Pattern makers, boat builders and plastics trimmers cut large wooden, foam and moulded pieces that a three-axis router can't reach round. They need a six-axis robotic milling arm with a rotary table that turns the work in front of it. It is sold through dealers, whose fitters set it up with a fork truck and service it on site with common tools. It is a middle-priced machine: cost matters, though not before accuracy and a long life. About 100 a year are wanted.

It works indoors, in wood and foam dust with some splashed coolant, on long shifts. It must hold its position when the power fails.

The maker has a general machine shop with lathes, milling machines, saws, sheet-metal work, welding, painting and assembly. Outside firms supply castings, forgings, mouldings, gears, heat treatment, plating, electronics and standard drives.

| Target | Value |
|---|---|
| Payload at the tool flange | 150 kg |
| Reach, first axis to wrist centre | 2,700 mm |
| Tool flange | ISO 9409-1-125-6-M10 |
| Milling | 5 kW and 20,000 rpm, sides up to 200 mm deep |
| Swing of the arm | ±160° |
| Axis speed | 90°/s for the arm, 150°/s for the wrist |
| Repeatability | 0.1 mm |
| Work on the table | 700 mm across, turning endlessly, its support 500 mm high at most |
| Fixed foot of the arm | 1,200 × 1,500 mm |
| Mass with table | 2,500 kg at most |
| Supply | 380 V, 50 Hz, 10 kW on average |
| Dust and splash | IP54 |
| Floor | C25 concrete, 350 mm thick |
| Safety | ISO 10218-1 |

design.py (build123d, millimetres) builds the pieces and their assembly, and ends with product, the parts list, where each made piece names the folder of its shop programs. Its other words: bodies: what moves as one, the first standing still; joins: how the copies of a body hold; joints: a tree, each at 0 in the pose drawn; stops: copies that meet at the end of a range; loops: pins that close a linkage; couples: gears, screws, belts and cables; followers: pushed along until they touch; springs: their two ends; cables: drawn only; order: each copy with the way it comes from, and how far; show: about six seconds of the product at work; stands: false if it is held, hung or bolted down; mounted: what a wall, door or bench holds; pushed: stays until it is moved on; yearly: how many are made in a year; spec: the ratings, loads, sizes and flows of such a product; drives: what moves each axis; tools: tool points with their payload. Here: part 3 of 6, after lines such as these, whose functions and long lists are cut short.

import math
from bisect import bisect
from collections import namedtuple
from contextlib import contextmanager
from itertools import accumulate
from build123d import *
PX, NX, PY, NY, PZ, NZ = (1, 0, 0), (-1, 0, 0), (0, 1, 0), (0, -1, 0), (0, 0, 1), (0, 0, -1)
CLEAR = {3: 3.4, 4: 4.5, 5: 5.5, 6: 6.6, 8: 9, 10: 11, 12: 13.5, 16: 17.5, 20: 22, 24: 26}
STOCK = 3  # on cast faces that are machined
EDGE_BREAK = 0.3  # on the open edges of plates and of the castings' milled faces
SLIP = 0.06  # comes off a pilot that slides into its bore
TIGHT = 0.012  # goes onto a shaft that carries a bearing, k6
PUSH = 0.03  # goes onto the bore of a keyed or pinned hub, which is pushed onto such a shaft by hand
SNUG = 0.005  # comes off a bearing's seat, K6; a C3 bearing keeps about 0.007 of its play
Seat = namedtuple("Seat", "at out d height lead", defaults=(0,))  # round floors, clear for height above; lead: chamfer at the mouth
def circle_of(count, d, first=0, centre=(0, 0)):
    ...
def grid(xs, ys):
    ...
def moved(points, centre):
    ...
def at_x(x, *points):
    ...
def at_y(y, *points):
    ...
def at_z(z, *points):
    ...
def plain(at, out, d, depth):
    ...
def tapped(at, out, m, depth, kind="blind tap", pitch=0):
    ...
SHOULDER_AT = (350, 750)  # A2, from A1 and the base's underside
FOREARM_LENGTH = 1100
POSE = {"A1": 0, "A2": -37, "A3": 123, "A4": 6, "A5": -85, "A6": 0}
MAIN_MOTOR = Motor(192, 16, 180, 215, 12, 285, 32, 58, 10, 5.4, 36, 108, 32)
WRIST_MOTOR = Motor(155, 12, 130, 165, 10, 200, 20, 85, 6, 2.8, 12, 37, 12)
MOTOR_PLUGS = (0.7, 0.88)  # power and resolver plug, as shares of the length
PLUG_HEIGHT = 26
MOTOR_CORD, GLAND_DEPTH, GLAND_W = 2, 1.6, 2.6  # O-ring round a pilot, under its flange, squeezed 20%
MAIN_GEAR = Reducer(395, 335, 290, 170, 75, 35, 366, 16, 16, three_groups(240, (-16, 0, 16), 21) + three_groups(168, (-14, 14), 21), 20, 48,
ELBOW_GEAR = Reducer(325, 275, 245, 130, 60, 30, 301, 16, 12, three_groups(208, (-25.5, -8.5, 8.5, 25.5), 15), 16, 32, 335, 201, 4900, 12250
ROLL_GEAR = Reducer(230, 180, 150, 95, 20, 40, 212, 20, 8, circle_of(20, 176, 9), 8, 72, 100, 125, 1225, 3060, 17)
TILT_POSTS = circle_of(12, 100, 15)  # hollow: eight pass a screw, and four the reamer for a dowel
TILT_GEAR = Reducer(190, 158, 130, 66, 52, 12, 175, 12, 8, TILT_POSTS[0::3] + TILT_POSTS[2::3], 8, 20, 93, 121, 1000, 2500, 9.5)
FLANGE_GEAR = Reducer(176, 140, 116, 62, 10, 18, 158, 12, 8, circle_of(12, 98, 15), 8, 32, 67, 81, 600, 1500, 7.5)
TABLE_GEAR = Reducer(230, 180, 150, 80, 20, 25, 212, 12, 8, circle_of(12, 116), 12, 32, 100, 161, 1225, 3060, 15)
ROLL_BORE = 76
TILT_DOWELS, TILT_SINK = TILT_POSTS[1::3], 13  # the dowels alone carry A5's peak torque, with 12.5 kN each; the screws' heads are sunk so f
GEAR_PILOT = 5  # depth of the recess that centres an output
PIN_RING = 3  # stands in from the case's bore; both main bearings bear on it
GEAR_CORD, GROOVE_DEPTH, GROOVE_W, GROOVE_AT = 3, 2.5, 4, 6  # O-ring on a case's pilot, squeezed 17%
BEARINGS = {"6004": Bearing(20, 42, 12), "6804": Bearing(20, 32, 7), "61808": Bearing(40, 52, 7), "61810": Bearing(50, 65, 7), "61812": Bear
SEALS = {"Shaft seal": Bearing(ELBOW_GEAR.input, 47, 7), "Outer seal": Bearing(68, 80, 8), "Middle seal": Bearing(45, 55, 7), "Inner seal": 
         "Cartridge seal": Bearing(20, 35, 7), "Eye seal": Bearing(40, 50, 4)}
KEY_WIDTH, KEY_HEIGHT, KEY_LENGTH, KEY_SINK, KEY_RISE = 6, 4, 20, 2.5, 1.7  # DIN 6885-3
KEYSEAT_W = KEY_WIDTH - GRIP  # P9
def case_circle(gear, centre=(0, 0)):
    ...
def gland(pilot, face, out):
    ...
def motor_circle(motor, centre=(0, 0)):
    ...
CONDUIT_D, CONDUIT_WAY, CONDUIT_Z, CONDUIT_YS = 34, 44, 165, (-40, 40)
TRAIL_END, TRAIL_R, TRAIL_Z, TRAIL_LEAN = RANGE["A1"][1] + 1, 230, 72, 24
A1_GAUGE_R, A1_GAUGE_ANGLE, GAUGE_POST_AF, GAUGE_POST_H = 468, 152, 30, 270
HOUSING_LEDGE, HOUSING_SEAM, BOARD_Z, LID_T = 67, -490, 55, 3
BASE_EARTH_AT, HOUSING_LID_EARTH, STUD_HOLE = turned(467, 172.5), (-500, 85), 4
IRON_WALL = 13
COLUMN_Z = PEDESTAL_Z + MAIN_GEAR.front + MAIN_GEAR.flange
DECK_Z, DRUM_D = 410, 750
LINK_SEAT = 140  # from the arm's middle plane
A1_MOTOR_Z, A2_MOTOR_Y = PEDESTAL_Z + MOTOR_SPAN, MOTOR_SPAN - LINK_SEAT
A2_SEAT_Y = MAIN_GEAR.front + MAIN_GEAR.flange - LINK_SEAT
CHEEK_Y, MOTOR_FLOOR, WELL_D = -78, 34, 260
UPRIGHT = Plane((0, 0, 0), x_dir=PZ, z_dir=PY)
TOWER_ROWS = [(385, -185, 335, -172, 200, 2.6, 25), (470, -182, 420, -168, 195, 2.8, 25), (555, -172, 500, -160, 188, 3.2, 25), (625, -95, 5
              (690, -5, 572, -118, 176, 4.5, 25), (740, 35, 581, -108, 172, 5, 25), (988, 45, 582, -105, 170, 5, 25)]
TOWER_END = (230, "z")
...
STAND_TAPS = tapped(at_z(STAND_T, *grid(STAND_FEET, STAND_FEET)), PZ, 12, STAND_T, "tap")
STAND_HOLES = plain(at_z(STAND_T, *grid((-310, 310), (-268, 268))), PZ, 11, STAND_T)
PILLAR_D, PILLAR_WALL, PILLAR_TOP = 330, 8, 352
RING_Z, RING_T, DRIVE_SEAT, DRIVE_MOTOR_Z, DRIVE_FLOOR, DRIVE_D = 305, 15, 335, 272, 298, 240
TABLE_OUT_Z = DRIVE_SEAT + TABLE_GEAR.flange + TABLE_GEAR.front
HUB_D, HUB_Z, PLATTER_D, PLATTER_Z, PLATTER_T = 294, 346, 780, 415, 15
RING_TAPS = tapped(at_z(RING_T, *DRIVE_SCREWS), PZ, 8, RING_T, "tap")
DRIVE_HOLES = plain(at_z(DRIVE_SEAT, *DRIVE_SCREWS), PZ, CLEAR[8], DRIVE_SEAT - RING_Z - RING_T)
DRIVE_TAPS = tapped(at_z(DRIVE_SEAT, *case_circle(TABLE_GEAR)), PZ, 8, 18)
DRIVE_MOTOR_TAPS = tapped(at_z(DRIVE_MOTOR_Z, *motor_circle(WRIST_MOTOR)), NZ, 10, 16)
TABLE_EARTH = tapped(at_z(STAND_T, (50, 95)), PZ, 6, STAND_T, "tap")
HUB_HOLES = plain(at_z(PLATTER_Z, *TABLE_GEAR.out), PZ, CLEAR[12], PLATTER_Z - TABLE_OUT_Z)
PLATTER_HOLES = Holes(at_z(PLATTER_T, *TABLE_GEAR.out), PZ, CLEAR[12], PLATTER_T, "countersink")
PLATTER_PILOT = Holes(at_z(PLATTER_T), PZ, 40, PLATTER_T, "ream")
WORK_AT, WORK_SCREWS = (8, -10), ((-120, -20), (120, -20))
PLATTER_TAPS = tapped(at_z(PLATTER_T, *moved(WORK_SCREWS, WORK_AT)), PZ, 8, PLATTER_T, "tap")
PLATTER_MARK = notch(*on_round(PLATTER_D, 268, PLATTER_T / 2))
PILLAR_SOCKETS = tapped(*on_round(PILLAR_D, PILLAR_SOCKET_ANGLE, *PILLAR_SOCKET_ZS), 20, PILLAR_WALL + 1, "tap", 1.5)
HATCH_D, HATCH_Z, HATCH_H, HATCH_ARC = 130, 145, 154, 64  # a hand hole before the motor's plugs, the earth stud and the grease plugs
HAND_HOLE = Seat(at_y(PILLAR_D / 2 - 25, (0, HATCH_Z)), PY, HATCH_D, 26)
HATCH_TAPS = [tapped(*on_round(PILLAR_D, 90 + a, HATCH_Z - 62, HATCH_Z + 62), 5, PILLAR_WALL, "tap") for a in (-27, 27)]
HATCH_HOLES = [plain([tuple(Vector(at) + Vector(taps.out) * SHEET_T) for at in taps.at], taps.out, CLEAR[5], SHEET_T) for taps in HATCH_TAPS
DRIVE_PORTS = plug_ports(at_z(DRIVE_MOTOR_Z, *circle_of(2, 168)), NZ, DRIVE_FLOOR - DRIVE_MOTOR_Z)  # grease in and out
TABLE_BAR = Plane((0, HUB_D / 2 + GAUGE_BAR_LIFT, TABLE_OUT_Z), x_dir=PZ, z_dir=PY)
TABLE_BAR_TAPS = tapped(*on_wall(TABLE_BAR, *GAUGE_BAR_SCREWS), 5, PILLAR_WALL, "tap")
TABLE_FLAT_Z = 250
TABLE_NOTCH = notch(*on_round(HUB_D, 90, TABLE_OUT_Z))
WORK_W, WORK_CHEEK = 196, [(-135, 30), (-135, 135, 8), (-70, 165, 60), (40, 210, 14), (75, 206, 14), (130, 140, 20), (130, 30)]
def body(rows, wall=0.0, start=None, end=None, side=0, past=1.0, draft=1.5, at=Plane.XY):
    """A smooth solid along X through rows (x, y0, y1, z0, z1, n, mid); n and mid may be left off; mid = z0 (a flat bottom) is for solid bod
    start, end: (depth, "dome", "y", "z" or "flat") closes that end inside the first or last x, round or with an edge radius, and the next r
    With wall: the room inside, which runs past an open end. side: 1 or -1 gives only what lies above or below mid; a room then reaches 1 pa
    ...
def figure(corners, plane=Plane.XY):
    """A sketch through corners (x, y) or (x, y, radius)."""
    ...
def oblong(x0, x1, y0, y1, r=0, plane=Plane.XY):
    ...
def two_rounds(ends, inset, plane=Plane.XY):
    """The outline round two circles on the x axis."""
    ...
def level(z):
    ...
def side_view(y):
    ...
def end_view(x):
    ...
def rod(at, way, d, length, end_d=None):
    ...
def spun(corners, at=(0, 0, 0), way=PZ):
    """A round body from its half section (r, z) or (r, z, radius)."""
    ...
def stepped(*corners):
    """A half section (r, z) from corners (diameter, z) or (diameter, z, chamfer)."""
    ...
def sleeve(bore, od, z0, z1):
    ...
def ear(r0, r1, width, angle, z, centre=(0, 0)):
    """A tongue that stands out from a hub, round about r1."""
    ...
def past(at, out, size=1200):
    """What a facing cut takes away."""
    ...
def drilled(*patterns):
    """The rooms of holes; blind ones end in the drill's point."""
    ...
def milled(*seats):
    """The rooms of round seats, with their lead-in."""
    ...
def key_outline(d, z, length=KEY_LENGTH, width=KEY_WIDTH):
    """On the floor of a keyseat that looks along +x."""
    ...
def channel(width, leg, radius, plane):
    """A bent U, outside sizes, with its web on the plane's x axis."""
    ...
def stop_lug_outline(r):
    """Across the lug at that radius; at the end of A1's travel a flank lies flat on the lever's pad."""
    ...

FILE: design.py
def column_casting():
    def on_a2(y):
        return at_y(y, SHOULDER_AT)[0]

    rim, t, body_d = DRUM_D / 2, IRON_WALL, MAIN_GEAR.body
    gear_room = [(0, -10), (body_d / 2 - STOCK, -10), (body_d / 2 - STOCK, 22), (body_d / 2 + 3, 22), (body_d / 2 + 2, A1_MOTOR_Z - COLUMN_Z - MOTOR_FLOOR, 12),
                 (MAIN_MOTOR.pilot / 2 - STOCK, A1_MOTOR_Z - COLUMN_Z - MOTOR_FLOOR), (MAIN_MOTOR.pilot / 2 - STOCK, 140), (0, 140)]
    with BuildPart() as room:
        add(body(TOWER_ROWS, t, end=TOWER_END, at=UPRIGHT, past=4))
        add(rod((0, 0, 300), PZ, 420, A1_MOTOR_Z - 295), mode=Mode.SUBTRACT)
        add(rod((0, 0, 400), PZ, WELL_D + 2 * t + 8, 600), mode=Mode.SUBTRACT)
        add(spun([(0, -200), (296, -200), (296, CHEEK_Y + t), (226, CHEEK_Y + t), (226, 14), (184, 14), (184, 84), (168, 100), (168, 220), (0, 220)], on_a2(0), PY), mode=Mode.SUBTRACT)
        extrude(figure(at_stop(-1, *STOP_BED), side_view(STOP_SEAT_Y)), -STOP_BED_T + 12, mode=Mode.SUBTRACT)
    with BuildPart() as tray:
        extrude(figure(TRAY_SECTION, side_view(-100)), 300)
        extrude(figure(TRAY_PLAN, level(300)), 200, mode=Mode.INTERSECT)
    with BuildPart() as drum_room:
        revolve(figure([(208, 300), (rim - t, 300), (rim + 6 - t, DECK_Z - t, 8), (212, DECK_Z - t, 8)], Plane.XZ), Axis.Z)
        for angle in DECK_RIBS:
            extrude(Rot(0, 0, angle) * oblong(200, rim + 10, DECK_RIB_Z, DECK_Z, plane=Plane.XZ), 6, both=True, mode=Mode.SUBTRACT)
        extrude(Rot(0, 0, LUG_RIB_ANGLE) * figure(LUG_RIB, Plane.XZ), LUG_RIB_T / 2, both=True, mode=Mode.SUBTRACT)
        add([rod(at, PZ, 26, DECK_Z - DECK_RIB_Z, 30) for at in HANGER_TAPS.at], mode=Mode.SUBTRACT)
        extrude(oblong(-48, 48, -TRAIL_R, -195, plane=level(COLUMN_Z + 6)), DECK_Z - COLUMN_Z, mode=Mode.SUBTRACT)  # ties the stop lug to the hub
    with BuildPart() as column:
        revolve(figure([(0, COLUMN_Z - STOCK), (206, COLUMN_Z - STOCK), (207, COLUMN_Z + 2), (rim, COLUMN_Z + 2), (rim + 7, DECK_Z, 14), (214, DECK_Z, 10), (196, A1_MOTOR_Z - 8, 20), (0, A1_MOTOR_Z - 8)], Plane.XZ), Axis.Z)
        add(tray.part)
        extrude(oblong(-448, -120, -394, LUG_INNER + 4, 16, level(WING_Z)), -WING_T)  # near wing, with the counterbalance's lugs
        extrude(oblong(-260, -128, -330, LUG_INNER, 16, level(WING_Z - 5)), -40)
        add([rod((x, 20 - WING_Y, WING_Z - WING_T), NZ, 44, 6, 40) for x, _ in POCKET_BOLTS])
        for y, front in ((LUG_OUTER + LUG_T, LUG_TOE), (LUG_INNER, LUG_BRACE)):
            lug = extrude(figure(LUG_OUTLINE + front, side_view(y)), LUG_T, mode=Mode.PRIVATE)
            add(lug.fillet(5, [e for face in lug.faces().filter_by(Axis.Y) for e in face.edges() if e.center().Z > 430]))
        for y in (-300, LUG_INNER - 6):
            extrude(figure(TAIL_OUTLINE, side_view(y)), 22)
        extrude(oblong(-385, -125, 180, WING_Y - 6, 16, level(WING_Z)), -WING_T - 14)  # far wing
        for y in (-WING_Y + 40, WING_Y):
            extrude(oblong(-375, -140, WING_Z - 6, 512, 12, side_view(y)), 40)  # pads of the fork pockets
        add(body(TOWER_ROWS, end=TOWER_END, at=UPRIGHT))
        add(rod(on_a2(CHEEK_Y), NY, 566, 104, 576), mode=Mode.SUBTRACT)  # room for the link's foot
        for end in STOP_ENDS:
            extrude(figure(at_stop(end, *STOP_BED), side_view(STOP_SEAT_Y - STOCK)), -STOP_BED_T)
            extrude(figure(at_stop(end, *ABUTMENT), side_view(STOP_SEAT_Y)), BLOCK_H)
        extrude(ear(rim - 10, A1_GAUGE_R, 40, A1_GAUGE_ANGLE, GAUGE_EAR_Z), A1_GAUGE.depth)
        add(rod(Vector(A2_NOTCH_PAD.at[0]) - (0, STOCK, 0), PY, 26, 40, 34))
        add(drum_room.part, mode=Mode.SUBTRACT)
        loft([stop_lug_outline(r) for r in STOP_LUG_RS], ruled=True)
        extrude(oblong(*STOP_LUG_ROOM, 12, side_view(-STOP_LUG_RS[0] - 6)), 60, mode=Mode.SUBTRACT)
        add(room.solids().sort_by(SortBy.VOLUME)[-1], mode=Mode.SUBTRACT)
        add(rod(on_a2(A2_SEAT_Y - STOCK), NY, 410, 90, 416), mode=Mode.SUBTRACT)
        add([spun(gear_room, (0, 0, COLUMN_Z)), spun(gear_room, on_a2(A2_SEAT_Y), PY)], mode=Mode.SUBTRACT)
        add(Rot(0, 0, 180) * rod((0, 0, A1_MOTOR_Z + STOCK), PZ, WELL_D, 560, WELL_D + 10), mode=Mode.SUBTRACT)
        add(rod(on_a2(A2_MOTOR_Y + STOCK), PY, 304, 110, 312), mode=Mode.SUBTRACT)
    return column.part


def stop_seats():
    return [figure(at_stop(end, *STOP_SEAT), side_view(STOP_SEAT_Y)).face() for end in STOP_ENDS]


def make_column():
    with BuildPart() as column:
        add(column_casting())
        add(milled(A1_SEAT, A1_MOTOR_SEAT, A2_SEAT, A2_MOTOR_SEAT, A2_NOTCH_PAD), mode=Mode.SUBTRACT)
        extrude(stop_seats(), BLOCK_H + 1, mode=Mode.SUBTRACT)
        add(milled(A1_PILOT, A1_MOTOR_PILOT, A2_PILOT, A2_MOTOR_PILOT), mode=Mode.SUBTRACT)
        add(milled(A1_GLAND, A2_GLAND), mode=Mode.SUBTRACT)
        add(drilled(A2_OIL_PORTS, COLUMN_DRAINS, *COLUMN_DRILLING), mode=Mode.SUBTRACT)
    return column.part


def make_fork_pocket():
    with BuildPart() as tube:
        with BuildSketch(Plane.YZ):
            RectangleRounded(POCKET_W, POCKET_H, 2 * POCKET_WALL)
            RectangleRounded(POCKET_W - 2 * POCKET_WALL, POCKET_H - 2 * POCKET_WALL, POCKET_WALL, mode=Mode.SUBTRACT)
        extrude(amount=POCKET_L)
    return tube.part


def make_pocket_plate():
    with BuildPart() as plate:
        with BuildSketch():
            add(figure(POCKET_PLATE))
            with Locations(*moved(KEYHOLES, (-KEYHOLE_SHIFT, 0))):
                Circle(KEYHOLE_D / 2, mode=Mode.SUBTRACT)
            with Locations(*moved(KEYHOLES, (-KEYHOLE_SHIFT / 2, 0))):
                SlotCenterToCenter(KEYHOLE_SHIFT, CLEAR[16], mode=Mode.SUBTRACT)
        extrude(amount=POCKET_PLATE_T)
    return plate.part


# ---------------------------------------------------------------- counterbalance

COVER_CUTS = [(0, 0, 74), *((x, y, CLEAR[6]) for x, y in (*COVER_SCREWS, *grid(STRAP_SCREW[:1], (-STRAP_SCREW[1], STRAP_SCREW[1]))))]
COVER_LEG = CASE_W / 2 - 0.5
STRAP_HOLE = CASE_H / 2 + SHEET_T - STRAP_SCREW[1]
PIVOT_PIN = stepped((0, LUG_OUTER - LUG_INNER + 0.2), (PIN_D - 0.03, LUG_OUTER - LUG_INNER + 0.2, 1), (PIN_D - 0.03, 0), (76, 0), (76, 6, 1), (0, 6))
PIVOT_PIN_TAP = tapped(at_z(PIVOT_PIN[0][1]), NZ, 10, 28)
EYE_PIN = stepped((12, -EYE_PIN_L), (PIN_D - 0.03, -EYE_PIN_L, 1), (PIN_D - 0.03, 0), (62, 0), (62, 6, 1), (24, 6), (24, -2), (12, -2))
BUFFER_POST = stepped((CLEAR[16], -POST_DEPTH), (POST_SPIGOT - SLIP, -POST_DEPTH, 1), (POST_SPIGOT - SLIP, 0), (POST_D, 0, 1), (POST_D, 20), (46, 40), (46, POST_H, 1), (CLEAR[16], POST_H))
WASHER_D, WASHER_T = 58, 5
SHIM_D, SHIM_T, END_PLAY = 60, 2, 0.2  # the shims are chosen on fitting, to suit the cast gaps


def make_balancer_cover():
    with BuildPart() as cover:
        extrude(channel(CASE_H, COVER_LEG, CASE_R - SHEET_T, end_view(CASE_REAR)), CASE_FRONT - CASE_REAR)
        add([rod((x, y, -1), PZ, d, 5) for x, y, d in COVER_CUTS], mode=Mode.SUBTRACT)
    return cover.part


def make_balancer_end():
    with BuildPart() as plate:
        with BuildSketch():
            RectangleRounded(CASE_H + 10, CASE_W + 10, CASE_R + 5)
        extrude(amount=LID_T)
    return plate.part


def make_balancer_strap():
    with BuildPart() as strap:
        extrude(channel(CASE_W + 2 * SHEET_T, STRAP_LEG, CASE_R, Plane.YZ), STRAP_W / 2, both=True)
        add(rod((0, -CASE_W, STRAP_HOLE), PY, CLEAR[6], 2 * CASE_W), mode=Mode.SUBTRACT)
    return strap.part


def make_pivot_pin():
    with BuildPart() as pin:
        revolve(figure(PIVOT_PIN, Plane.XZ), Axis.Z)
        add(drilled(PIVOT_PIN_TAP), mode=Mode.SUBTRACT)
    return pin.part


def make_pin_washer():
    with BuildPart() as washer:
        revolve(sleeve(CLEAR[10], WASHER_D, 0, WASHER_T), Axis.Z)
    return washer.part


def make_eye_pin():
    with BuildPart() as pin:
        revolve(figure(EYE_PIN, Plane.XZ), Axis.Z)
    return pin.part


def make_buffer_post():
    with BuildPart() as post:
        revolve(figure(BUFFER_POST, Plane.XZ), Axis.Z)
    return post.part


# ---------------------------------------------------------------- link arm

def link_room():
    with BuildPart() as room:
        add(body([(LINK_ROOM_X, -258, 158, *LINK_ROWS[1][3:]), *LINK_ROWS[2:7], HEAD_ROOM_ROW], IRON_WALL, end=(20, "flat"), start=(20, "flat")))
        add(rod((*HEAD_AT, LINK_SEAT), PZ, HEAD_RIM_D, 240), mode=Mode.SUBTRACT)
        extrude(figure(FOOT_ROOM, level(165)), 118)
        extrude(oblong(-82, 82, FOOT_FACE + STOCK + 2, 322, 8, end_view(LINK_ROOM_X - 12)), 40)  # the harness enters here
        extrude(oblong(-62, 42, HEAD_FACE + 7, 325, 18, end_view(1040)), 100)  # the harness leaves here
    return room.part

def link_skin():
    with BuildPart() as link:
        add(body(LINK_ROWS, **LINK_ENDS))
        add(rod((0, 0, LINK_SEAT - GEAR_PILOT - STOCK), PZ, 348, 40 + STOCK, 380))
        extrude(ear(160, A3_GAUGE_R, 34, A3_GAUGE_ANGLE, LINK_EAR_Z, HEAD_AT), A3_GAUGE.depth + STOCK)
        revolve(Rot(0, 0, STOP_ANGLE - STOP_ARC / 2) * figure(LINK_LUG, Plane.XZ), Axis.Z, STOP_ARC)
        extrude(figure(FOOT_SCARF, Plane.XZ), 300, both=True, mode=Mode.SUBTRACT)
        extrude(figure(ROD_ROOM, level(208)), 200, mode=Mode.SUBTRACT)
        add(spun([(0, FOOT_FACE + STOCK), (156, FOOT_FACE + STOCK, 10), (164, 380), (0, 380)]), mode=Mode.SUBTRACT)
        for x, y in LINK_CLAMPS:
            extrude(oblong(x - 18, x + 18, LINK_PAD_Y, y + 46, 10, level(LINK_PAD_Z)), -30, taper=-8)
        lug = extrude(figure(EAR_OUTLINE, level(EAR_Z)), EAR_TOP - EAR_Z, mode=Mode.PRIVATE)
        add(lug.fillet(8, lug.edges().group_by(Axis.Z)[-1]))
        add(rod((*EYE_AT, LINK_SEAT + 2), PZ, 80, EAR_Z - EYE_W - LINK_SEAT - 2, 86))
        add(spun([(0, HEAD_FLOOR), (66, HEAD_FLOOR, 5), (68, HEAD_FACE), (138, HEAD_FACE, 6), (143, 380), (0, 380)], (*HEAD_AT, 0)), mode=Mode.SUBTRACT)
        for at in HARNESS_CLAMPS:
            extrude(oblong(-15, 15, -42, 42, 8, Plane(at)), -16, taper=-5)
        add(rod((*HEAD_AT, HEAD_SEAT - GEAR_PILOT - STOCK), NZ, 283, 60, 288), mode=Mode.SUBTRACT)
        add([rod(Vector(pilot.at[0]) + (0, 0, RELIEF), NZ, d, 30, d + 6) for pilot, d in zip((FOOT_PILOT, HEAD_PILOT), RELIEF_DS)], mode=Mode.SUBTRACT)
    return link.part


def make_link_arm():
    with BuildPart() as link:
        add(link_skin())
        add(link_room(), mode=Mode.SUBTRACT)
        add(milled(FOOT_RIM, HEAD_RIM, A2_GAUGE_SPOT, A3_GAUGE_SPOT), mode=Mode.SUBTRACT)
        add(milled(FOOT_PILOT, HEAD_PILOT, FOOT_SPOTS, HEAD_SPOTS, EAR_SPOT), mode=Mode.SUBTRACT)
        add(drilled(LINK_DRAINS, *LINK_DRILLING), mode=Mode.SUBTRACT)
    return link.part


# ---------------------------------------------------------------- forearm

def forearm_skin():
    with BuildPart() as arm:
        add(body(FORE_ROWS))
        extrude(figure(FORE_FLAT, Plane.XZ), 200, both=True, mode=Mode.SUBTRACT)
        extrude(figure(FORE_RIB), FORE_RIB_W / 2, both=True)
        extrude(oblong(*BELT_PAD, 12, level(A3_MOTOR_Z - STOCK)), 45)
        add(rod(Vector(A3_NOTCH_PAD.at[0]) + (0, 0, STOCK), NZ, 30, 90, 50))
        add(rod((*ELBOW_AT, A3_SEAT_Z + STOCK), NZ, 336, 80, 346))
        add(rod((*ELBOW_AT, A3_MOTOR_Z - STOCK), PZ, 258, 50, 280))
        add(rod((*ELBOW_BUFFER_AT, A3_SEAT_Z + STOCK), NZ, POST_BOSS, 136, POST_BOSS + 4))
        x, y, z = FORE_CLAMP
        extrude(oblong(x - 44, x + 44, z - 16, z + 16, 10, side_view(y)), 45, taper=-6)
        for at in FAR_CLAMPS:
            extrude(oblong(-15, 15, -43, 43, 10, Plane(at).offset(STOCK)), -70, taper=-2)
        for x in RAIL_XS:  # saddles for the box's rails
            extrude(figure([(120, -60), (225, -98, 30), (RAIL_Y, -98, 4), (RAIL_Y, 98, 4), (225, 98, 30), (120, 60)], end_view(x)), SADDLE_W / 2, both=True)
    return arm.part


def forearm_room():
    with BuildPart() as room:
        add(body(FORE_ROWS, ALLOY_WALL))
        extrude(oblong(-300, 300, -150, 150, plane=end_view(BULKHEAD_X + 20)), FORE_END - 62 - BULKHEAD_X, mode=Mode.INTERSECT)
        extrude(Pos(0, 0, -ALLOY_WALL) * figure(FORE_FLAT, Plane.XZ), 200, both=True, mode=Mode.SUBTRACT)
        add(rod((*ELBOW_BUFFER_AT, A3_SEAT_Z), NZ, POST_BOSS + 10, 133, 56), mode=Mode.SUBTRACT)
        add([rod((*ELBOW_AT, 75), PZ, 350, 80), rod((*ELBOW_AT, A3_MOTOR_Z + 30), NZ, 270, 60)], mode=Mode.SUBTRACT)
        extrude(oblong(-228, 228, -72, 72, 45, end_view(BULKHEAD_X)), FORE_REAR - BULKHEAD_X - 10)  # belt chamber
        for window in BELT_WINDOWS:
            extrude(oblong(*window, 12, level(A3_MOTOR_Z - 10)), 70)
        add(rod(Vector(POST_BORE.at[0]) + (0, 0, STOCK), PZ, POST_SPIGOT - 2 * STOCK, POST_DEPTH + 10))
        add([rod((BULKHEAD_X - 5, 0, 0), PX, 71, 30), rod((FORE_END - 50, 0, 0), PX, WRIST_PILOT - 2 * STOCK, 60)])
        r = ELBOW_GEAR.body / 2
        add(spun([(0, 60), (20, 60), (20, 88), (r + 3, 88), (r + 3, A3_SEAT_Z - 18), (r - STOCK, A3_SEAT_Z - 18), (r - STOCK, A3_SEAT_Z + 10), (0, A3_SEAT_Z + 10)], (*ELBOW_AT, 0)))
        add(rod((*ELBOW_AT, A3_MOTOR_Z - 10), PZ, MAIN_MOTOR.pilot - 2 * STOCK, 50))
    return room.part


def make_forearm():
    with BuildPart() as arm:
        add(forearm_skin())
        add(forearm_room(), mode=Mode.SUBTRACT)
        add([past((FORE_REAR, 0, 0), NX), past((FORE_END, 0, 0), PX), *milled(A3_SEAT, POST_SEAT)], mode=Mode.SUBTRACT)
        add([past((0, 0, A3_MOTOR_Z), NZ), *milled(A3_NOTCH_PAD, POST_BORE)], mode=Mode.SUBTRACT)
        add(milled(A3_PILOT, A3_MOTOR_PILOT, SEAL_SEAT, BULKHEAD_SEAT, FORE_PILOT), mode=Mode.SUBTRACT)
        add(drilled(BULKHEAD_HOLES, *FORE_DRILLING), mode=Mode.SUBTRACT)
    return arm.part


def make_belt_cover():
    with BuildPart() as cover:
        with BuildSketch():
            add(oblong(*BELT_COVER, 8))
            with Locations(*BELT_COVER_SCREWS, *COVER_EDGE_SCREWS):
                Circle(CLEAR[5] / 2, mode=Mode.SUBTRACT)
        extrude(amount=SHEET_T)
    return cover.part


def make_motor_plate():
    with BuildPart() as plate:
        extrude(figure(MOTOR_PLATE_OUTLINE), MOTOR_PLATE_T)
        add(milled(*MOTOR_PLATE_BORES), mode=Mode.SUBTRACT)
        add(drilled(MOTOR_PLATE_HOLES, MOTOR_PLATE_PINS, *MOTOR_PLATE_TAPS, MOTOR_PLATE_EDGE_TAPS), mode=Mode.SUBTRACT)
    return plate.part


def long_shaft(shaft, rooms=()):
    with BuildPart() as tube:
        revolve(figure(shaft_section(shaft), Plane.XZ), Axis.Z)
        for z in shaft.keys:
            extrude(key_outline(shaft.d, z, width=KEYSEAT_W), 5, mode=Mode.SUBTRACT)
        for room in rooms:
            add(room, mode=Mode.SUBTRACT)
    return tube.part


def shaft_section(shaft):
    return stepped((shaft.bore, shaft.start), (shaft.d + TIGHT, shaft.start, 0.3), (shaft.d + TIGHT, shaft.end, 0.3), (shaft.bore, shaft.end))


def make_outer_shaft():
    return long_shaft(OUTER_SHAFT, [*milled(OUTER_SEAT, OUTER_SEAL_SEAT), *(ring_part(CIRCLIP_ROOT, OUTER_SHAFT.d + 1, x, x + CIRCLIP_GROOVE) for x in CIRCLIP_XS)])


def make_middle_shaft():
    return long_shaft(MIDDLE_SHAFT, drilled(MIDDLE_PINS))


def make_inner_shaft():
    return long_shaft(INNER_SHAFT)


def track_section(name, shaft):
    bore, od = shaft.d + TIGHT - TRACK_SHRINK, SEALS[f"{name} seal"].bore
    return stepped((bore, 0, 0.2), (od - SEAL_LEADS[name], 0), (od, LEAD_LS[name]), (od, TRACK_L, 0.3), (bore, TRACK_L, 0.3))


OUTER_SLEEVE, MIDDLE_SLEEVE = track_section("Outer", OUTER_SHAFT), track_section("Middle", MIDDLE_SHAFT)


def make_outer_sleeve():
    with BuildPart() as track:
        revolve(figure(OUTER_SLEEVE, Plane.XZ), Axis.Z)
    return track.part


def make_middle_sleeve():
    with BuildPart() as track:
        revolve(figure(MIDDLE_SLEEVE, Plane.XZ), Axis.Z)
    return track.part


COUPLING = stepped((INNER_SHAFT.d + PUSH, 0, 0.5), (COUPLING_D, 0, 0.5), (COUPLING_D, COUPLING_L, 0.5), (INNER_SHAFT.d + PUSH, COUPLING_L, 0.5))


def keyway(bore, z, width=KEY_WIDTH):
    return oblong(0, bore / 2 + KEY_RISE, -width / 2, width / 2, plane=level(z))


def make_coupling():
    with BuildPart() as coupling:
        revolve(figure(COUPLING, Plane.XZ), Axis.Z)
        extrude(keyway(INNER_SHAFT.d, 0), COUPLING_L, mode=Mode.SUBTRACT)
        add(drilled(COUPLING_TAP), mode=Mode.SUBTRACT)
    return coupling.part


# ---------------------------------------------------------------- wrist

OUTER_SEAL_Z = SEALS["Outer seal"].width - 6
ADAPTER_GLAND = [*((ADAPTER_PILOT + 2 * GLAND_W, ADAPTER_L - z) for z in (0, GLAND_DEPTH)), (ADAPTER_PILOT, ADAPTER_L - GLAND_DEPTH)]
WRIST_ADAPTER = stepped((SEALS["Outer seal"].od, -6, 0.5), (WRIST_PILOT - SLIP, -6, 1), (WRIST_PILOT - SLIP, 0), (WRIST_D, 0, 1.5), (WRIST_D, ADAPTER_L, 1.5), *ADAPTER_GLAND, (ADAPTER_PILOT, ADAPTER_L - 6),
                        (170, ADAPTER_L - 6), (170, 16), (BULKHEAD_SEAT.d, 16, 0.5), (BULKHEAD_SEAT.d, 6), (72, 6), (72, OUTER_SEAL_Z), (SEALS["Outer seal"].od, OUTER_SEAL_Z))
WRIST_HOUSING = stepped((ROLL_GEAR.body, -5), (ADAPTER_PILOT - SLIP, -5, 1), (ADAPTER_PILOT - SLIP, 0), (WRIST_D, 0, 1.5), (WRIST_D, WRIST_HOUSING_L, 1.5), (ROLL_GEAR.body, WRIST_HOUSING_L, 1))
NECK = stepped((SEALS["Neck seal"].od, -6), (ROLL_BORE - SLIP, -6, 1), (ROLL_BORE - SLIP, 0), (NECK_D, 0, 1), (NECK_D, NECK_L, 1.5), (FORK_PILOT.d - SLIP, NECK_L), (FORK_PILOT.d - SLIP, NECK_END, 1),
               (BEARINGS["61810"].od - SNUG, NECK_END, 0.5), (BEARINGS["61810"].od - SNUG, NECK_L - 2), (SEALS["Neck seal"].od, NECK_L - 2, 0.5))
CARTRIDGE_BORE, CARTRIDGE_WAIST, CARTRIDGE_NECK = BEARINGS["6004"].od - SNUG, SEALS["Cartridge seal"].od, CARTRIDGE_SEAT + MESH_SHIM_T
CARTRIDGE = stepped((CARTRIDGE_BORE, CARTRIDGE_START, 0.5), (CARTRIDGE_D - SLIP, CARTRIDGE_START, 1), (CARTRIDGE_D - SLIP, CARTRIDGE_NECK), (CARTRIDGE_HEAD + TIGHT, CARTRIDGE_NECK, 0.5), (CARTRIDGE_HEAD + TIGHT, CARTRIDGE_END, 1),
                    (CARTRIDGE_BORE, CARTRIDGE_END, 0.5), (CARTRIDGE_BORE, CARTRIDGE_END - 12), (CARTRIDGE_WAIST, CARTRIDGE_END - 12), (CARTRIDGE_WAIST, CARTRIDGE_START + 12, 0.5), (CARTRIDGE_BORE, CARTRIDGE_START + 12))
TOOL_FLANGE = stepped((40, -TOOL_FLANGE_T), (FLANGE_GEAR.hub, -TOOL_FLANGE_T), (FLANGE_GEAR.hub, -TOOL_FLANGE_T - GEAR_PILOT, 0.5), (140, -TOOL_FLANGE_T - GEAR_PILOT, 0.5), (140, -TOOL_FLANGE_T),
                      (TOOL_FLANGE_D, -TOOL_FLANGE_T, 1), (TOOL_FLANGE_D, 0, 1), (TOOL_PILOT, 0, 0.5), (TOOL_PILOT, -8), (40, -8))


def make_wrist_adapter():
    with BuildPart() as adapter:
        revolve(figure(WRIST_ADAPTER, Plane.XZ), Axis.Z)
        add(drilled(ADAPTER_HOLES), mode=Mode.SUBTRACT)
    return adapter.part


def make_wrist_housing():
    with BuildPart() as housing:
        revolve(figure(WRIST_HOUSING, Plane.XZ), Axis.Z)
        extrude(oblong(-30, 30, -WRIST_D, ROLL_BAR.origin.Y), WRIST_HOUSING_L, mode=Mode.SUBTRACT)
        add(drilled(WRIST_HOUSING_HOLES, ROLL_BAR_TAPS, *A4_OIL_PORTS), mode=Mode.SUBTRACT)
    return housing.part


def make_wrist_neck():
    with BuildPart() as neck:
        revolve(figure(NECK, Plane.XZ), Axis.Z)
        add(drilled(NECK_HOLES, NECK_TAPS, NECK_PINS, RETAINER_TAPS, A4_NOTCH), mode=Mode.SUBTRACT)
    return neck.part


def make_bearing_retainer():
    with BuildPart() as retainer:
        with BuildSketch():
            Circle(RETAINER_DS[1] / 2)
            Circle(RETAINER_DS[0] / 2, mode=Mode.SUBTRACT)
            with Locations(*RETAINER_SCREWS):
                Circle(CLEAR[3] / 2, mode=Mode.SUBTRACT)
        extrude(amount=RETAINER_T)
    return retainer.part


def fork_casting():
    with BuildPart() as collar:
        add(rod((APEX_A6, 0, COLLAR_Z), PZ, COLLAR_D - 2, FORK_GAP + 2 - COLLAR_Z, COLLAR_D))
        split(bisect_by=end_view(THROAT_X), keep=Keep.BOTTOM)
    with BuildPart() as fork:
        add(body(FORK_ROWS))
        for side, ends in CHEEKS.items():
            loft([two_rounds(ends, -3, level(side * 66)), two_rounds(ends, 0, level(side * (FORK_FACE + STOCK)))], ruled=True)
        extrude(figure(FORK_MOUTH), FORK_GAP, both=True, mode=Mode.SUBTRACT)
        for side in (1, -1):
            relief = [(FORK_SHOULDER, side * THROAT_YS[0]), (THROAT_X, side * THROAT_RELIEF), (THROAT_X, side * THROAT_YS[0])]
            extrude(figure(relief), THROAT_RELIEF_W / 2, both=True, mode=Mode.SUBTRACT)
        add(collar.part)
        extrude(ear(115, A5_GAUGE_R, 30, -POSE["A5"], -FORK_GAP - 2), -A5_GAUGE.depth - STOCK)
        add(spun([(0, FORK_REAR - 10), (37, FORK_REAR - 10), (37, APEX_A6), (22, -151), (0, -151)], way=PX), mode=Mode.SUBTRACT)
        loft([oblong(-y, y, -z, z, 14, end_view(x)) for x, y, z in GEAR_CHAMBER], ruled=True, mode=Mode.SUBTRACT)
        for (side, ends), apex, bore in zip(CHEEKS.items(), (APEX_A6, APEX_A5), (117, TILT_GEAR.body - 2 * STOCK)):
            extrude(two_rounds(ends, CHEEK_RIM, level(side * FORK_FLOOR)), 60, dir=(0, 0, side), mode=Mode.SUBTRACT)  # belt chamber
            add(spun([(0, 10), (30, 10), (30, CARTRIDGE_SEAT + STOCK), (47, CARTRIDGE_SEAT + STOCK), (47, 130), (0, 130)], (apex, 0, 0), (0, 0, side)), mode=Mode.SUBTRACT)
            extrude(oblong(*FORK_POCKETS[side], 20, level(side * (CARTRIDGE_SEAT + STOCK))), 40, dir=(0, 0, side), mode=Mode.SUBTRACT)
            add(rod((0, 0, 0), (0, 0, side), bore, 130), mode=Mode.SUBTRACT)
        extrude(oblong(*THROAT_ROOM, 10, level(THROAT_ROOM_Z)), -FORK_FLOOR, mode=Mode.SUBTRACT)
    return fork.part


def make_wrist_fork():
    with BuildPart() as fork:
        add(fork_casting())
        add([past((0, 0, FORK_FACE), PZ), past((0, 0, -FORK_FACE), NZ), past((FORK_REAR, 0, 0), NX, 200)], mode=Mode.SUBTRACT)
        add(milled(*FORK_NEAR, *FORK_FAR, FORK_PILOT, A5_GAUGE_SPOT), mode=Mode.SUBTRACT)
        add(milled(FORK_GLAND), mode=Mode.SUBTRACT)
        add(drilled(*FORK_DRILLING), mode=Mode.SUBTRACT)
    return fork.part


def wrist_cover(side, *ports):
    with BuildPart() as cover:
        extrude(two_rounds(CHEEKS[side], 0.5), COVER_T, dir=PZ)
        chamfer(cover.edges().group_by(Axis.Z)[-1], COVER_EDGE)
        add(milled(COVER_SPOTS[side]), mode=Mode.SUBTRACT)
        add(drilled(COVER_HOLES[side], *ports), mode=Mode.SUBTRACT)
    return cover.part


def make_near_cover():
    return wrist_cover(1, COVER_PORT)


def make_far_cover():
    return wrist_cover(-1)


def hand_casting():
    with BuildPart() as hand:
        add(body(HAND_ROWS, start=(112, "z")))
        add(rod((0, 0, CARTRIDGE_SEAT + STOCK), NZ, 108, 20, 114))
        extrude(oblong(-122, -74, -12, 12, 5, FLANGE_BAR), -14, taper=-10)  # pad of the gauge bar
        extrude(oblong(-128, -60, -18, 18, 6, FLANGE_BAR), 20, taper=-10, mode=Mode.SUBTRACT)
        add(rod((0, 0, HAND_SEAT - GEAR_PILOT - STOCK), NZ, 164, 40, 168), mode=Mode.SUBTRACT)
        extrude(figure([(-100, -64, 50), (10, -78, 200), (64, -70, 22), (64, 70, 22), (10, 78, 200), (-100, 64, 50)], level(-29)), 87, mode=Mode.SUBTRACT)  # gear chamber
        add(rod((0, 0, 20), PZ, CARTRIDGE_D - 2 * STOCK - 2, 80), mode=Mode.SUBTRACT)
        add(spun([(0, 10), (30, 10), (30, CARTRIDGE_SEAT + STOCK), (48, CARTRIDGE_SEAT + STOCK), (48, 130), (67, 130), (67, 180), (0, 180)], way=PX), mode=Mode.SUBTRACT)
    return hand.part


def make_hand():
    with BuildPart() as hand:
        add(hand_casting())
        add([past((NOSE_X, 0, 0), PX), *milled(HAND_RIM)], mode=Mode.SUBTRACT)
        add(milled(*HAND_NEAR, HAND_FAR, *HAND_NOSE), mode=Mode.SUBTRACT)
        add(drilled(HAND_PINS, *HAND_DRILLING), mode=Mode.SUBTRACT)
    return hand.part


def make_cartridge():
    with BuildPart() as cartridge:
        revolve(figure(CARTRIDGE, Plane.XZ), Axis.Z)
        revolve(sleeve(CARTRIDGE_ROOT, CARTRIDGE_HEAD, CARTRIDGE_GROOVE_Z - GLAND_W / 2, CARTRIDGE_GROOVE_Z + GLAND_W / 2), Axis.Z, mode=Mode.SUBTRACT)
        revolve(sleeve(SUPPORT_CLIP.bore, SUPPORT_CLIP.od, SUPPORT_CLIP_Z, SUPPORT_CLIP_Z + SUPPORT_GROOVE), Axis.Z, mode=Mode.SUBTRACT)
        add(milled(CARTRIDGE_SPOTS), mode=Mode.SUBTRACT)
        add(drilled(CARTRIDGE_HOLES), mode=Mode.SUBTRACT)
    return cartridge.part


def make_mesh_shim():
    with BuildPart() as shim:
        with BuildSketch():
            Circle(CARTRIDGE_HEAD / 2 - 0.5)
            Circle(CARTRIDGE_D / 2 + 0.5, mode=Mode.SUBTRACT)
            with Locations(*CARTRIDGE_SCREWS):
                Circle(CLEAR[6] / 2, mode=Mode.SUBTRACT)
        extrude(amount=MESH_SHIM_T)
    return shim.part


CONE = MODULE * TEETH / math.sqrt(2)  # from the apex to the heel
TOE = 1 - TOOTH_FACE / CONE
HEEL = Plane((MODULE * TEETH / 2, 0, MODULE * TEETH / 2), x_dir=(1, 0, -1), z_dir=(1, 0, 1))  # x: toward the tips of the teeth


def on_cone(height, share=1.0):
    p = HEEL.from_local_coords((height, 0)) * share
    return 2 * p.X, p.Z


def tooth_gap(share):
    """The gap between two teeth, that share of the way from apex to heel; each flank is the arc through three points of its involute."""
    def flank(height):
        r, pressure = CONE + height, math.radians(20)
        roll = math.acos(min(1, CONE * math.cos(pressure) / r))
        half = (math.pi * MODULE / 2 + BACKLASH) / (2 * CONE) + math.tan(roll) - roll - math.tan(pressure) + pressure
        return share * (r * math.cos(half) - CONE), share * r * math.sin(half)

    points = [flank(h * MODULE) for h in (-0.7, 0.2, 1.2)]
    other = [(x, -y) for x, y in points]
    with BuildSketch() as gap:
        with BuildLine():
            ThreePointArc(*points)
            Line(points[-1], other[-1])
            ThreePointArc(*other[::-1])
            ThreePointArc(other[0], (-1.2 * MODULE * share, 0), points[0])
        make_face()
    return gap.face()

BEVEL_RIM = (on_cone(MODULE, TOE), on_cone(MODULE), (on_cone(MODULE)[0], GEAR_BACK - 3), (on_cone(MODULE)[0] - 8, GEAR_BACK + 1))
TOE_Z = BEVEL_RIM[0][1]
BEVEL_SHAFT = stepped((0, TOE_Z), *BEVEL_RIM, (26, GEAR_BACK + 1), (26, CARTRIDGE_START), (20 + TIGHT, CARTRIDGE_START), (20 + TIGHT, BEVEL_END, 1), (0, BEVEL_END))
BEVEL_GEAR = stepped((INNER_SHAFT.d + PUSH, TOE_Z, 0.5), *BEVEL_RIM, (32, GEAR_BACK + 1), (32, GEAR_HUB_END, 0.5), (INNER_SHAFT.d + PUSH, GEAR_HUB_END, 0.5))
PINION_FLOOR = FOREARM_LENGTH + APEX_A5 - MIDDLE_SHAFT.end
STEADY_BORE, STEADY_FLOOR = BEARINGS["6804"].od - SNUG, STEADY_Z + BEARINGS["6804"].width
PINION_JOURNAL = ((50 + TIGHT, PINION_SHOULDER), (50 + TIGHT, PINION_END - LEAD_LS["Neck"]), (50 - SEAL_LEADS["Neck"], PINION_END))
HOLLOW_PINION = stepped((STEADY_BORE, TOE_Z, 0.3), *BEVEL_RIM[:3], (55, GEAR_BACK + 1.5), (55, PINION_SHOULDER), *PINION_JOURNAL, (MIDDLE_SHAFT.d + PUSH, PINION_END, 0.5),
                        (MIDDLE_SHAFT.d + PUSH, PINION_FLOOR), (SEALS["Inner seal"].od, PINION_FLOOR), (SEALS["Inner seal"].od, STEADY_FLOOR, 0.3), (STEADY_BORE, STEADY_FLOOR))


def mitre_gear(section):
    with BuildPart() as gear:
        revolve(figure(section, Plane.XZ), Axis.Z)
        gap = Solid.make_loft([HEEL.offset((share - 1) * CONE) * tooth_gap(share).outer_wire() for share in (0.58, 1.12)], ruled=True)
        add([Rot(0, 0, k * 360 / TEETH) * gap for k in range(TEETH)], mode=Mode.SUBTRACT)
    return gear.part


def make_bevel_shaft():
    with BuildPart() as shaft:
        add(mitre_gear(BEVEL_SHAFT))
        extrude(key_outline(20, BEVEL_KEY, width=KEYSEAT_W), 5, mode=Mode.SUBTRACT)
    return shaft.part


def make_bevel_gear():
    with BuildPart() as gear:
        add(mitre_gear(BEVEL_GEAR))
        extrude(keyway(INNER_SHAFT.d, 0), GEAR_HUB_END, mode=Mode.SUBTRACT)
        add(drilled(GEAR_TAP), mode=Mode.SUBTRACT)
    return gear.part


def make_hollow_pinion():
    with BuildPart() as pinion:
        add(mitre_gear(HOLLOW_PINION))
        revolve(sleeve(STEADY_CLIP.bore, STEADY_CLIP.od, STEADY_Z - STEADY_GROOVE, STEADY_Z), Axis.Z, mode=Mode.SUBTRACT)
        add(drilled(PINION_PINS), mode=Mode.SUBTRACT)
    return pinion.part


GEAR_SPACER = stepped((INNER_SHAFT.d + 0.2, 0), (23.6, 0), (23.6, SPACER_L), (INNER_SHAFT.d + 0.2, SPACER_L))


def make_gear_spacer():
    with BuildPart() as spacer:
        revolve(figure(GEAR_SPACER, Plane.XZ), Axis.Z)
    return spacer.part


def make_tool_flange():
    with BuildPart() as flange:
        revolve(figure(TOOL_FLANGE, Plane.XZ), Axis.Z)
        add(milled(FLANGE_SPOTS), mode=Mode.SUBTRACT)
        add(drilled(FLANGE_HOLES, FLANGE_TAPS, FLANGE_PIN, A6_NOTCH), mode=Mode.SUBTRACT)
    return flange.part


# ---------------------------------------------------------------- spindle bracket

SPOOL = stepped((60, -6), (TOOL_PILOT - SLIP, -6, 1), (TOOL_PILOT - SLIP, 0), (SPOOL_D, 0, 1), (SPOOL_D, SPOOL_FOOT), (SPOOL_WAIST, SPOOL_FOOT), (SPOOL_WAIST, SPOOL_L - SPOOL_HEAD),
                (BRACKET_W - 2, SPOOL_L - SPOOL_HEAD), (BRACKET_W - 2, SPOOL_L, 1), (TOOL_PILOT - SLIP, SPOOL_L), (TOOL_PILOT - SLIP, SPOOL_L + GEAR_PILOT, 1), (60, SPOOL_L + GEAR_PILOT))


def make_tool_adapter():
    with BuildPart() as spool:
        revolve(figure(SPOOL, Plane.XZ), Axis.Z)
        extrude(oblong(-50, 50, SPOOL_FLAT, SPOOL_D), SPOOL_FOOT, mode=Mode.SUBTRACT)
        add(drilled(SPOOL_HOLES, SPOOL_TAPS, SPOOL_PIN, SPOOL_HEAD_PIN, HOLDER_TAPS), mode=Mode.SUBTRACT)
    return spool.part


def make_spindle_plate():
    with BuildPart() as plate:
        with BuildSketch():
            Rectangle(BRACKET_H, BRACKET_W)
        extrude(amount=BRACKET_T)
        add(milled(BRACKET_SPOTS, BRACKET_PILOT), mode=Mode.SUBTRACT)
        add(drilled(BRACKET_HOLES, BRACKET_CLAMP_HOLES, *BRACKET_PINS), mode=Mode.SUBTRACT)
    return plate.part


def clamp_outline():
    with BuildSketch() as outline:
        Circle(CLAMP_R)
        add(oblong(CLAMP_BACK, 0, -CLAMP_R, CLAMP_R))
        add(oblong(0, CLAMP_LUG, -CLAMP_JAW, CLAMP_JAW, 3))
        fillet([v for v in outline.vertices() if 60 < v.X < CLAMP_R], 11)
    return outline.sketch


def make_spindle_clamp():
    with BuildPart() as clamp:
        with BuildSketch():
            add(clamp_outline())
            add(oblong(0, CLAMP_LUG + 1, -CLAMP_SLIT / 2, CLAMP_SLIT / 2), mode=Mode.SUBTRACT)
        extrude(amount=CLAMP_T)
        add(milled(CLAMP_BORE), mode=Mode.SUBTRACT)
        add(drilled(CLAMP_TAPS, CLAMP_PINS, *CLAMP_PINCH), mode=Mode.SUBTRACT)
    return clamp.part


HOLDER_CLAMP_TAPS = tapped(at_z(HOLDER_T, *circle_of(2, CLAMP_SPAN, 0, HOLDER_CLAMP)), PZ, 6, HOLDER_T, "tap")


def make_hose_holder():
    with BuildPart() as holder:
        with BuildSketch():
            add(figure(HOLDER_OUTLINE))
            with Locations(*((x, z) for x, y, z in HOLDER_TAPS.at)):
                Circle(CLEAR[6] / 2, mode=Mode.SUBTRACT)
            with Locations(HOLDER_EYE):
                Circle(11, mode=Mode.SUBTRACT)
        extrude(amount=HOLDER_T)
        add(drilled(HOLDER_CLAMP_TAPS), mode=Mode.SUBTRACT)
    return holder.part


# ---------------------------------------------------------------- utility box

BOX_CUTS = [*((RAIL_XS[0] - BOX_X, y, CLEAR[10]) for y in BOX_RAILS), *((BOX_FRONT_X, y, CLEAR[8]) for y in BOX_RAILS), (*BOX_EARTH, STUD_HOLE)]
LIP_LENGTH, LIP_HOLE = BOX_LID_SIDE - 2 * (BEND_R + SHEET_T) - 4, 5


def make_box_rail():
    with BuildPart() as rail:
        with BuildSketch(end_view(RAIL_ENDS[0])):
            with Locations((RAIL_H / 2, 0)):
                Rectangle(RAIL_H, RAIL_W)
        extrude(amount=RAIL_ENDS[1] - RAIL_ENDS[0])
        add(drilled(*RAIL_DRILLING), mode=Mode.SUBTRACT)
    return rail.part


def make_box_body():
    with BuildPart() as box:
        extrude(channel(BOX_SIDE, BOX_H - BEND_R, BEND_R, Plane.YZ), BOX_SIDE / 2, both=True)
        add([rod((x, y, -1), PZ, d, 5) for x, y, d in BOX_CUTS], mode=Mode.SUBTRACT)
        add(drilled(BOX_NUTS, *BOX_LID_NUTS), mode=Mode.SUBTRACT)
    return box.part


def make_box_end():
    w, floor = BOX_SIDE / 2 - SHEET_T - 0.4, SHEET_T
    with BuildPart() as end:
        with BuildSketch():
            add(figure([(-w, floor, BEND_R), (w, floor, BEND_R), (w, BOX_H - BEND_R), (-w, BOX_H - BEND_R)]))
            with Locations(BOX_WAY):
                Circle(GLAND_HOLE / 2, mode=Mode.SUBTRACT)
        extrude(amount=SHEET_T)
    return end.part


def make_box_lid():
    flat = BOX_LID_SIDE - 2 * (BEND_R + SHEET_T)
    with BuildPart() as lid:
        for plane in (Plane.YZ, Plane.XZ):
            extrude(channel(BOX_LID_SIDE, BOX_LIP, BEND_R, plane), LIP_LENGTH / 2, both=True)
        add([rod((x, -flat, BOX_H + SHEET_T - BOX_LID_Z), PY, LIP_HOLE, 2 * flat) for x in BOX_LID_XS], mode=Mode.SUBTRACT)
        add(rod((*LID_EARTH, 0), PZ, STUD_HOLE, SHEET_T), mode=Mode.SUBTRACT)
    return lid.part


def make_hose_bar():
    with BuildPart() as bar:
        with BuildSketch():
            add(figure(HOSE_BAR_OUTLINE))
            with Locations(HOSE_AT):
                Circle(CONDUIT_WAY / 2, mode=Mode.SUBTRACT)
            with Locations(*HOSE_BAR_SCREWS):
                Circle(CLEAR[8] / 2, mode=Mode.SUBTRACT)
        extrude(amount=HOSE_BAR_T)
        add(drilled(HOSE_GRIP_TAPS, CROSSING_TAP), mode=Mode.SUBTRACT)
    return bar.part


# ---------------------------------------------------------------- rotary table

DRIVE_GLAND = [(WRIST_MOTOR.pilot, DRIVE_MOTOR_Z + GLAND_DEPTH), *((WRIST_MOTOR.pilot + 2 * GLAND_W, DRIVE_MOTOR_Z + z) for z in (GLAND_DEPTH, 0))]
DRIVE_FLANGE = stepped(*DRIVE_GLAND, (DRIVE_D, DRIVE_MOTOR_Z, 1), (DRIVE_D, RING_Z + RING_T), (288, RING_Z + RING_T, 1), (288, DRIVE_SEAT, 1), (TABLE_GEAR.body, DRIVE_SEAT, 1),
                       (TABLE_GEAR.body, DRIVE_FLOOR), (WRIST_MOTOR.pilot, DRIVE_FLOOR))
TABLE_HUB = stepped((20, TABLE_OUT_Z), (TABLE_GEAR.hub, TABLE_OUT_Z), (TABLE_GEAR.hub, TABLE_OUT_Z - GEAR_PILOT, 0.5), (270, TABLE_OUT_Z - GEAR_PILOT), (270, HUB_Z, 1), (HUB_D, HUB_Z, 1), (HUB_D, PLATTER_Z, 1),
                    (PLATTER_PILOT.d - SLIP, PLATTER_Z), (PLATTER_PILOT.d - SLIP, PLATTER_Z + 8, 1), (20, PLATTER_Z + 8))


def make_table_plate():
    with BuildPart() as plate:
        with BuildSketch():
            RectangleRounded(STAND_SIDE, STAND_SIDE, 4)
        extrude(amount=STAND_T)
        add(drilled(STAND_TAPS, STAND_HOLES, TABLE_EARTH), mode=Mode.SUBTRACT)
    return plate.part


def make_table_column():
    with BuildPart() as tube:
        revolve(sleeve(PILLAR_D - 2 * PILLAR_WALL, PILLAR_D, STAND_Z + STAND_T, PILLAR_TOP), Axis.Z)
        extrude(oblong(-30, 30, TABLE_BAR.origin.Y, PILLAR_D, plane=level(TABLE_FLAT_Z)), PILLAR_TOP, mode=Mode.SUBTRACT)
        add(milled(HAND_HOLE), mode=Mode.SUBTRACT)
        add(drilled(PILLAR_SOCKETS, TABLE_BAR_TAPS, *HATCH_TAPS), mode=Mode.SUBTRACT)
    return tube.part


def make_table_hatch():
    with BuildPart() as hatch:
        revolve(Rot(0, 0, 90 - HATCH_ARC / 2) * sleeve(PILLAR_D, PILLAR_D + 2 * SHEET_T, HATCH_Z - HATCH_H / 2, HATCH_Z + HATCH_H / 2), Axis.Z, HATCH_ARC)
        add(drilled(*HATCH_HOLES), mode=Mode.SUBTRACT)
    return hatch.part


def make_table_ring():
    with BuildPart() as ring:
        revolve(sleeve(DRIVE_D + 1, PILLAR_D - 2 * PILLAR_WALL - 0.4, 0, RING_T), Axis.Z)  # dressed to the pipe's bore before welding
        add(drilled(RING_TAPS), mode=Mode.SUBTRACT)
    return ring.part


def make_drive_flange():
    with BuildPart() as flange:
        revolve(figure(DRIVE_FLANGE, Plane.XZ), Axis.Z)
        add(drilled(DRIVE_HOLES, DRIVE_TAPS, DRIVE_MOTOR_TAPS, DRIVE_PORTS), mode=Mode.SUBTRACT)
    return flange.part


def make_table_hub():
    with BuildPart() as hub:
        revolve(figure(TABLE_HUB, Plane.XZ), Axis.Z)
        add(drilled(HUB_HOLES, TABLE_NOTCH), mode=Mode.SUBTRACT)
    return hub.part


def make_platter():
    with BuildPart() as platter:
        with BuildSketch():
            Circle(PLATTER_D / 2)
        extrude(amount=PLATTER_T)
        chamfer(platter.edges().filter_by(GeomType.CIRCLE), EDGE_BREAK)
        add(drilled(PLATTER_HOLES, PLATTER_PILOT, PLATTER_TAPS, PLATTER_MARK), mode=Mode.SUBTRACT)
    return platter.part


def make_workpiece():
    """A sample housing that waits on the table to be trimmed."""
    w = WORK_W / 2
    with BuildPart() as work:
        for x in (-w, w - 18):
            extrude(figure(WORK_CHEEK, end_view(x)), 18)
        extrude(figure([(-122, 32), (-112, 145, 20), (-60, 164, 30), (120, 136, 20), (120, 32)], Plane.YZ), w - 10, both=True)
        extrude(oblong(-w - 6, w + 6, -145, 136, 12, level(22)), 26)
        with BuildSketch():  # legs
            with Locations(*grid((6 - w, w - 6), (-132, 122))):
                RectangleRounded(20, 20, 5)
        extrude(amount=24, taper=-4)
        for x, y in WORK_SCREWS:  # clamping lugs
            extrude(oblong(x - 18, x + 18, y - 30, y + 30, 6), 10)
            for dy in (-30, 22):
                extrude(figure([(math.copysign(w - 4, x), 2), (x * 1.12, 2), (x * 1.08, 70), (math.copysign(w - 4, x), 125)], side_view(y + dy + 7)), 6)
        loft([oblong(-76, 76, 54, 156, 6, side_view(-126)), oblong(-10, 26, 86, 100, 4, side_view(-55))], mode=Mode.SUBTRACT)
        extrude(oblong(14 - w, w - 14, -44, 110, 10, level(10)), 132, mode=Mode.SUBTRACT)  # hollow from below
        add(drilled(plain(at_z(10, *WORK_SCREWS), PZ, CLEAR[8], 10), plain(at_x(w - 18, (55, 188), (20, 174)), NX, 14, 8)), mode=Mode.SUBTRACT)
    return work.part


# ---------------------------------------------------------------- bought units

def ring_part(bore, od, z0, z1):
    with BuildPart() as ring:
        revolve(sleeve(bore, od, z0, z1), Axis.Z)
    return ring.part


def round_part(*corners):
    with BuildPart() as part:
        revolve(figure(stepped(*corners), Plane.XZ), Axis.Z)
    return part.part


def hexagon(across, z):
    with BuildSketch(level(z)) as sketch:
        RegularPolygon(across / 2, 6, major_radius=False)
    return sketch.sketch


# A motor's flange face is z = 0 and its shaft points up. Places inside it are shares of its length.
def make_motor_case(m):
    half, bore, seat, s = m.square / 2 - 2, 0.82 * m.square, m.shaft + 32, m.length
    with BuildPart() as case:
        with BuildSketch():
            RectangleRounded(m.square, m.square, 0.16 * m.square)
        extrude(amount=-m.flange)
        with BuildSketch() as barrel:
            Rectangle(2 * half, 2 * half)
            Rectangle(m.pcd - 1.5 * m.m - 3, m.pcd - 1.5 * m.m - 3, rotation=45, mode=Mode.INTERSECT)
            fillet(barrel.vertices(), 10)
        extrude(amount=-s)
        chamfer(case.edges().group_by(Axis.Z)[0], 5)
        with BuildSketch(level(-0.6 * s)):  # seam of the end cap
            Rectangle(m.square, m.square)
            add(Face(barrel.face().outer_wire().offset_2d(-1)), mode=Mode.SUBTRACT)
        extrude(amount=-1.5, mode=Mode.SUBTRACT)
        with BuildSketch(level(-m.flange - 10)):  # a sunk field along each flat but that of the plugs
            with PolarLocations(half, 3, 90, 270):
                Rectangle(4, 0.3 * m.square)
        extrude(amount=m.flange + 20 - 0.6 * s, mode=Mode.SUBTRACT)
        revolve(figure(stepped((0, 0), (m.pilot - SLIP, 0), (m.pilot - SLIP, 4, 1), (0, 4)), Plane.XZ), Axis.Z)
        add([rod((half - 4, 0, -share * s), PX, d, PLUG_HEIGHT + 4) for share, d in zip(MOTOR_PLUGS, (28, 22))])
        revolve(figure(stepped((0, 5), (m.shaft + 6, 5), (m.shaft + 6, -0.02 * s), (seat, -0.02 * s), (seat, -0.09 * s), (bore, -0.09 * s), (bore, -0.6 * s), (seat, -0.6 * s), (seat, -0.68 * s),
                               (bore, -0.68 * s), (bore, -0.85 * s), (seat, -0.85 * s), (seat, -0.96 * s), (0, -0.96 * s)), Plane.XZ), Axis.Z, mode=Mode.SUBTRACT)
        add(drilled(plain(at_z(0, *motor_circle(m)), PZ, CLEAR[m.m], m.flange)), mode=Mode.SUBTRACT)
    return case.part


def make_motor_stator(m):
    a, b, s = 0.5 * m.square, 0.82 * m.square, m.length
    return round_part((a + 8, -0.11 * s, 3), (b - 10, -0.11 * s, 3), (b - 10, -0.18 * s), (b, -0.18 * s), (b, -0.51 * s), (b - 10, -0.51 * s), (b - 10, -0.58 * s, 3), (a + 8, -0.58 * s, 3),
                      (a + 8, -0.51 * s), (a, -0.51 * s), (a, -0.18 * s), (a + 8, -0.18 * s))


def make_motor_rotor(m):
    journal, core, s = m.shaft + 5 - SLIP, 0.5 * m.square - 1.5, m.length
    with BuildPart() as rotor:
        add(round_part((0, m.reach), (m.shaft + TIGHT, m.reach, 1), (m.shaft + TIGHT, 2), (journal, 2), (journal, -0.09 * s - 0.1), (journal + 8, -0.09 * s - 0.1), (journal + 8, -0.18 * s), (core, -0.18 * s),
                       (core, -0.51 * s), (journal + 8, -0.51 * s), (journal + 8, -0.61 * s + 0.1), (journal, -0.61 * s + 0.1), (journal, -0.94 * s), (0, -0.94 * s)))
        extrude(key_outline(m.shaft, m.reach / 2 + 8, m.reach - 22, m.key - 0.02), KEY_HEIGHT)
    return rotor.part


def make_motor_bearings(m):
    with BuildPart() as pair:
        for share in (0.02, 0.61):
            revolve(sleeve(m.shaft + 5, m.shaft + 32, -(share + 0.07) * m.length, -share * m.length), Axis.Z)
    return pair.part


def make_motor_brake(m):
    return round_part((m.shaft + 8, -0.68 * m.length), (0.74 * m.square, -0.68 * m.length), (0.74 * m.square, -0.79 * m.length), (0.64 * m.square, -0.79 * m.length), (0.64 * m.square, -0.83 * m.length), (m.shaft + 8, -0.83 * m.length))


def make_motor_resolver(m):
    return ring_part(m.shaft + 6, m.shaft + 32, -0.94 * m.length, -0.86 * m.length)


def gear_inside(g):
    """Bore of the case, journal of the carrier, and the heights between which the cycloid discs lie."""
    step = (g.body - g.hub) / 2
    return g.hub + step, g.hub - step, -0.72 * g.length, -0.44 * g.length


def gear_lip(g):
    return -g.front if g is ROLL_GEAR else -GEAR_PILOT - 1


def gear_groove(g):
    return GROOVE_AT - g.front if g is TILT_GEAR else -g.front - g.flange - GROOVE_AT


def make_reducer_case(g):
    (bore, _, low, high), body_d, seat = gear_inside(g), g.body - SLIP, -g.front - g.flange
    pin_ring = [(bore, high), (bore - 2 * PIN_RING, high), (bore - 2 * PIN_RING, low), (bore, low)]
    nose = [(body_d, -g.front), (body_d, gear_lip(g), 1)] * (g is not ROLL_GEAR)
    with BuildPart() as case:
        add(round_part((bore, -g.length), (body_d, -g.length, 1), (body_d, seat), (g.od, seat, 1), (g.od, -g.front, 1), *nose, (bore, gear_lip(g)), *pin_ring))
        revolve(sleeve(g.body - 2 * GROOVE_DEPTH, g.od, gear_groove(g) - GROOVE_W / 2, gear_groove(g) + GROOVE_W / 2), Axis.Z, mode=Mode.SUBTRACT)
        add(drilled(plain(at_z(-g.front, *case_circle(g)), PZ, CLEAR[g.m], g.flange)), mode=Mode.SUBTRACT)
    return case.part


def output_taps(g):
    return tapped(at_z(0, *g.out), PZ, g.out_m, 1.9 * g.out_m, "tap")


def make_reducer_carrier(g):
    _, journal, low, high = gear_inside(g)
    bore, shoulder = (ROLL_BORE if g is ROLL_GEAR else g.input + 1), gear_lip(g) - 0.08 * g.length
    face = [(NECK_D, 0, 1), (NECK_D, 2 - g.front, 1), (g.hub - SLIP, 2 - g.front)] if g is ROLL_GEAR else [(g.hub - SLIP, 0, 1)]
    with BuildPart() as carrier:
        add(round_part((bore, 0, 1), *face, (g.hub - SLIP, shoulder), (journal - SLIP, shoulder), (journal - SLIP, high), (bore, high)))
        add([rod(p, PZ, d, high - low + 2) for p, d in gear_posts(g, low - 1)])
        add(round_part((g.input + 1, low), (journal - SLIP, low), (journal - SLIP, -0.93 * g.length), (g.hub, -0.93 * g.length), (g.hub, -g.length), (g.input + 1, -g.length)))
        if g is ROLL_GEAR:
            add(milled(gland(bore, at_z(0), PZ)), mode=Mode.SUBTRACT)
        else:
            add(rod((0, 0, -2), NZ, bore + 2, 6))  # sealing cap
        if g is TILT_GEAR:
            add(drilled(plain(at_z(0, *g.out), PZ, CLEAR[g.out_m], g.length), CARRIER_PINS), mode=Mode.SUBTRACT)
            add(milled(Seat(at_z(TILT_SINK - g.length, *g.out), NZ, 14, TILT_SINK)), mode=Mode.SUBTRACT)
        else:
            add(drilled(output_taps(g)), mode=Mode.SUBTRACT)
    return carrier.part


def gear_posts(g, z):
    """The pins that take the slow rotation off the discs."""
    return [(p, 15) for p in at_z(z, *TILT_POSTS)] if g is TILT_GEAR else [(p, 0.13 * g.hub) for p in at_z(z, *circle_of(6, 0.71 * g.hub))]
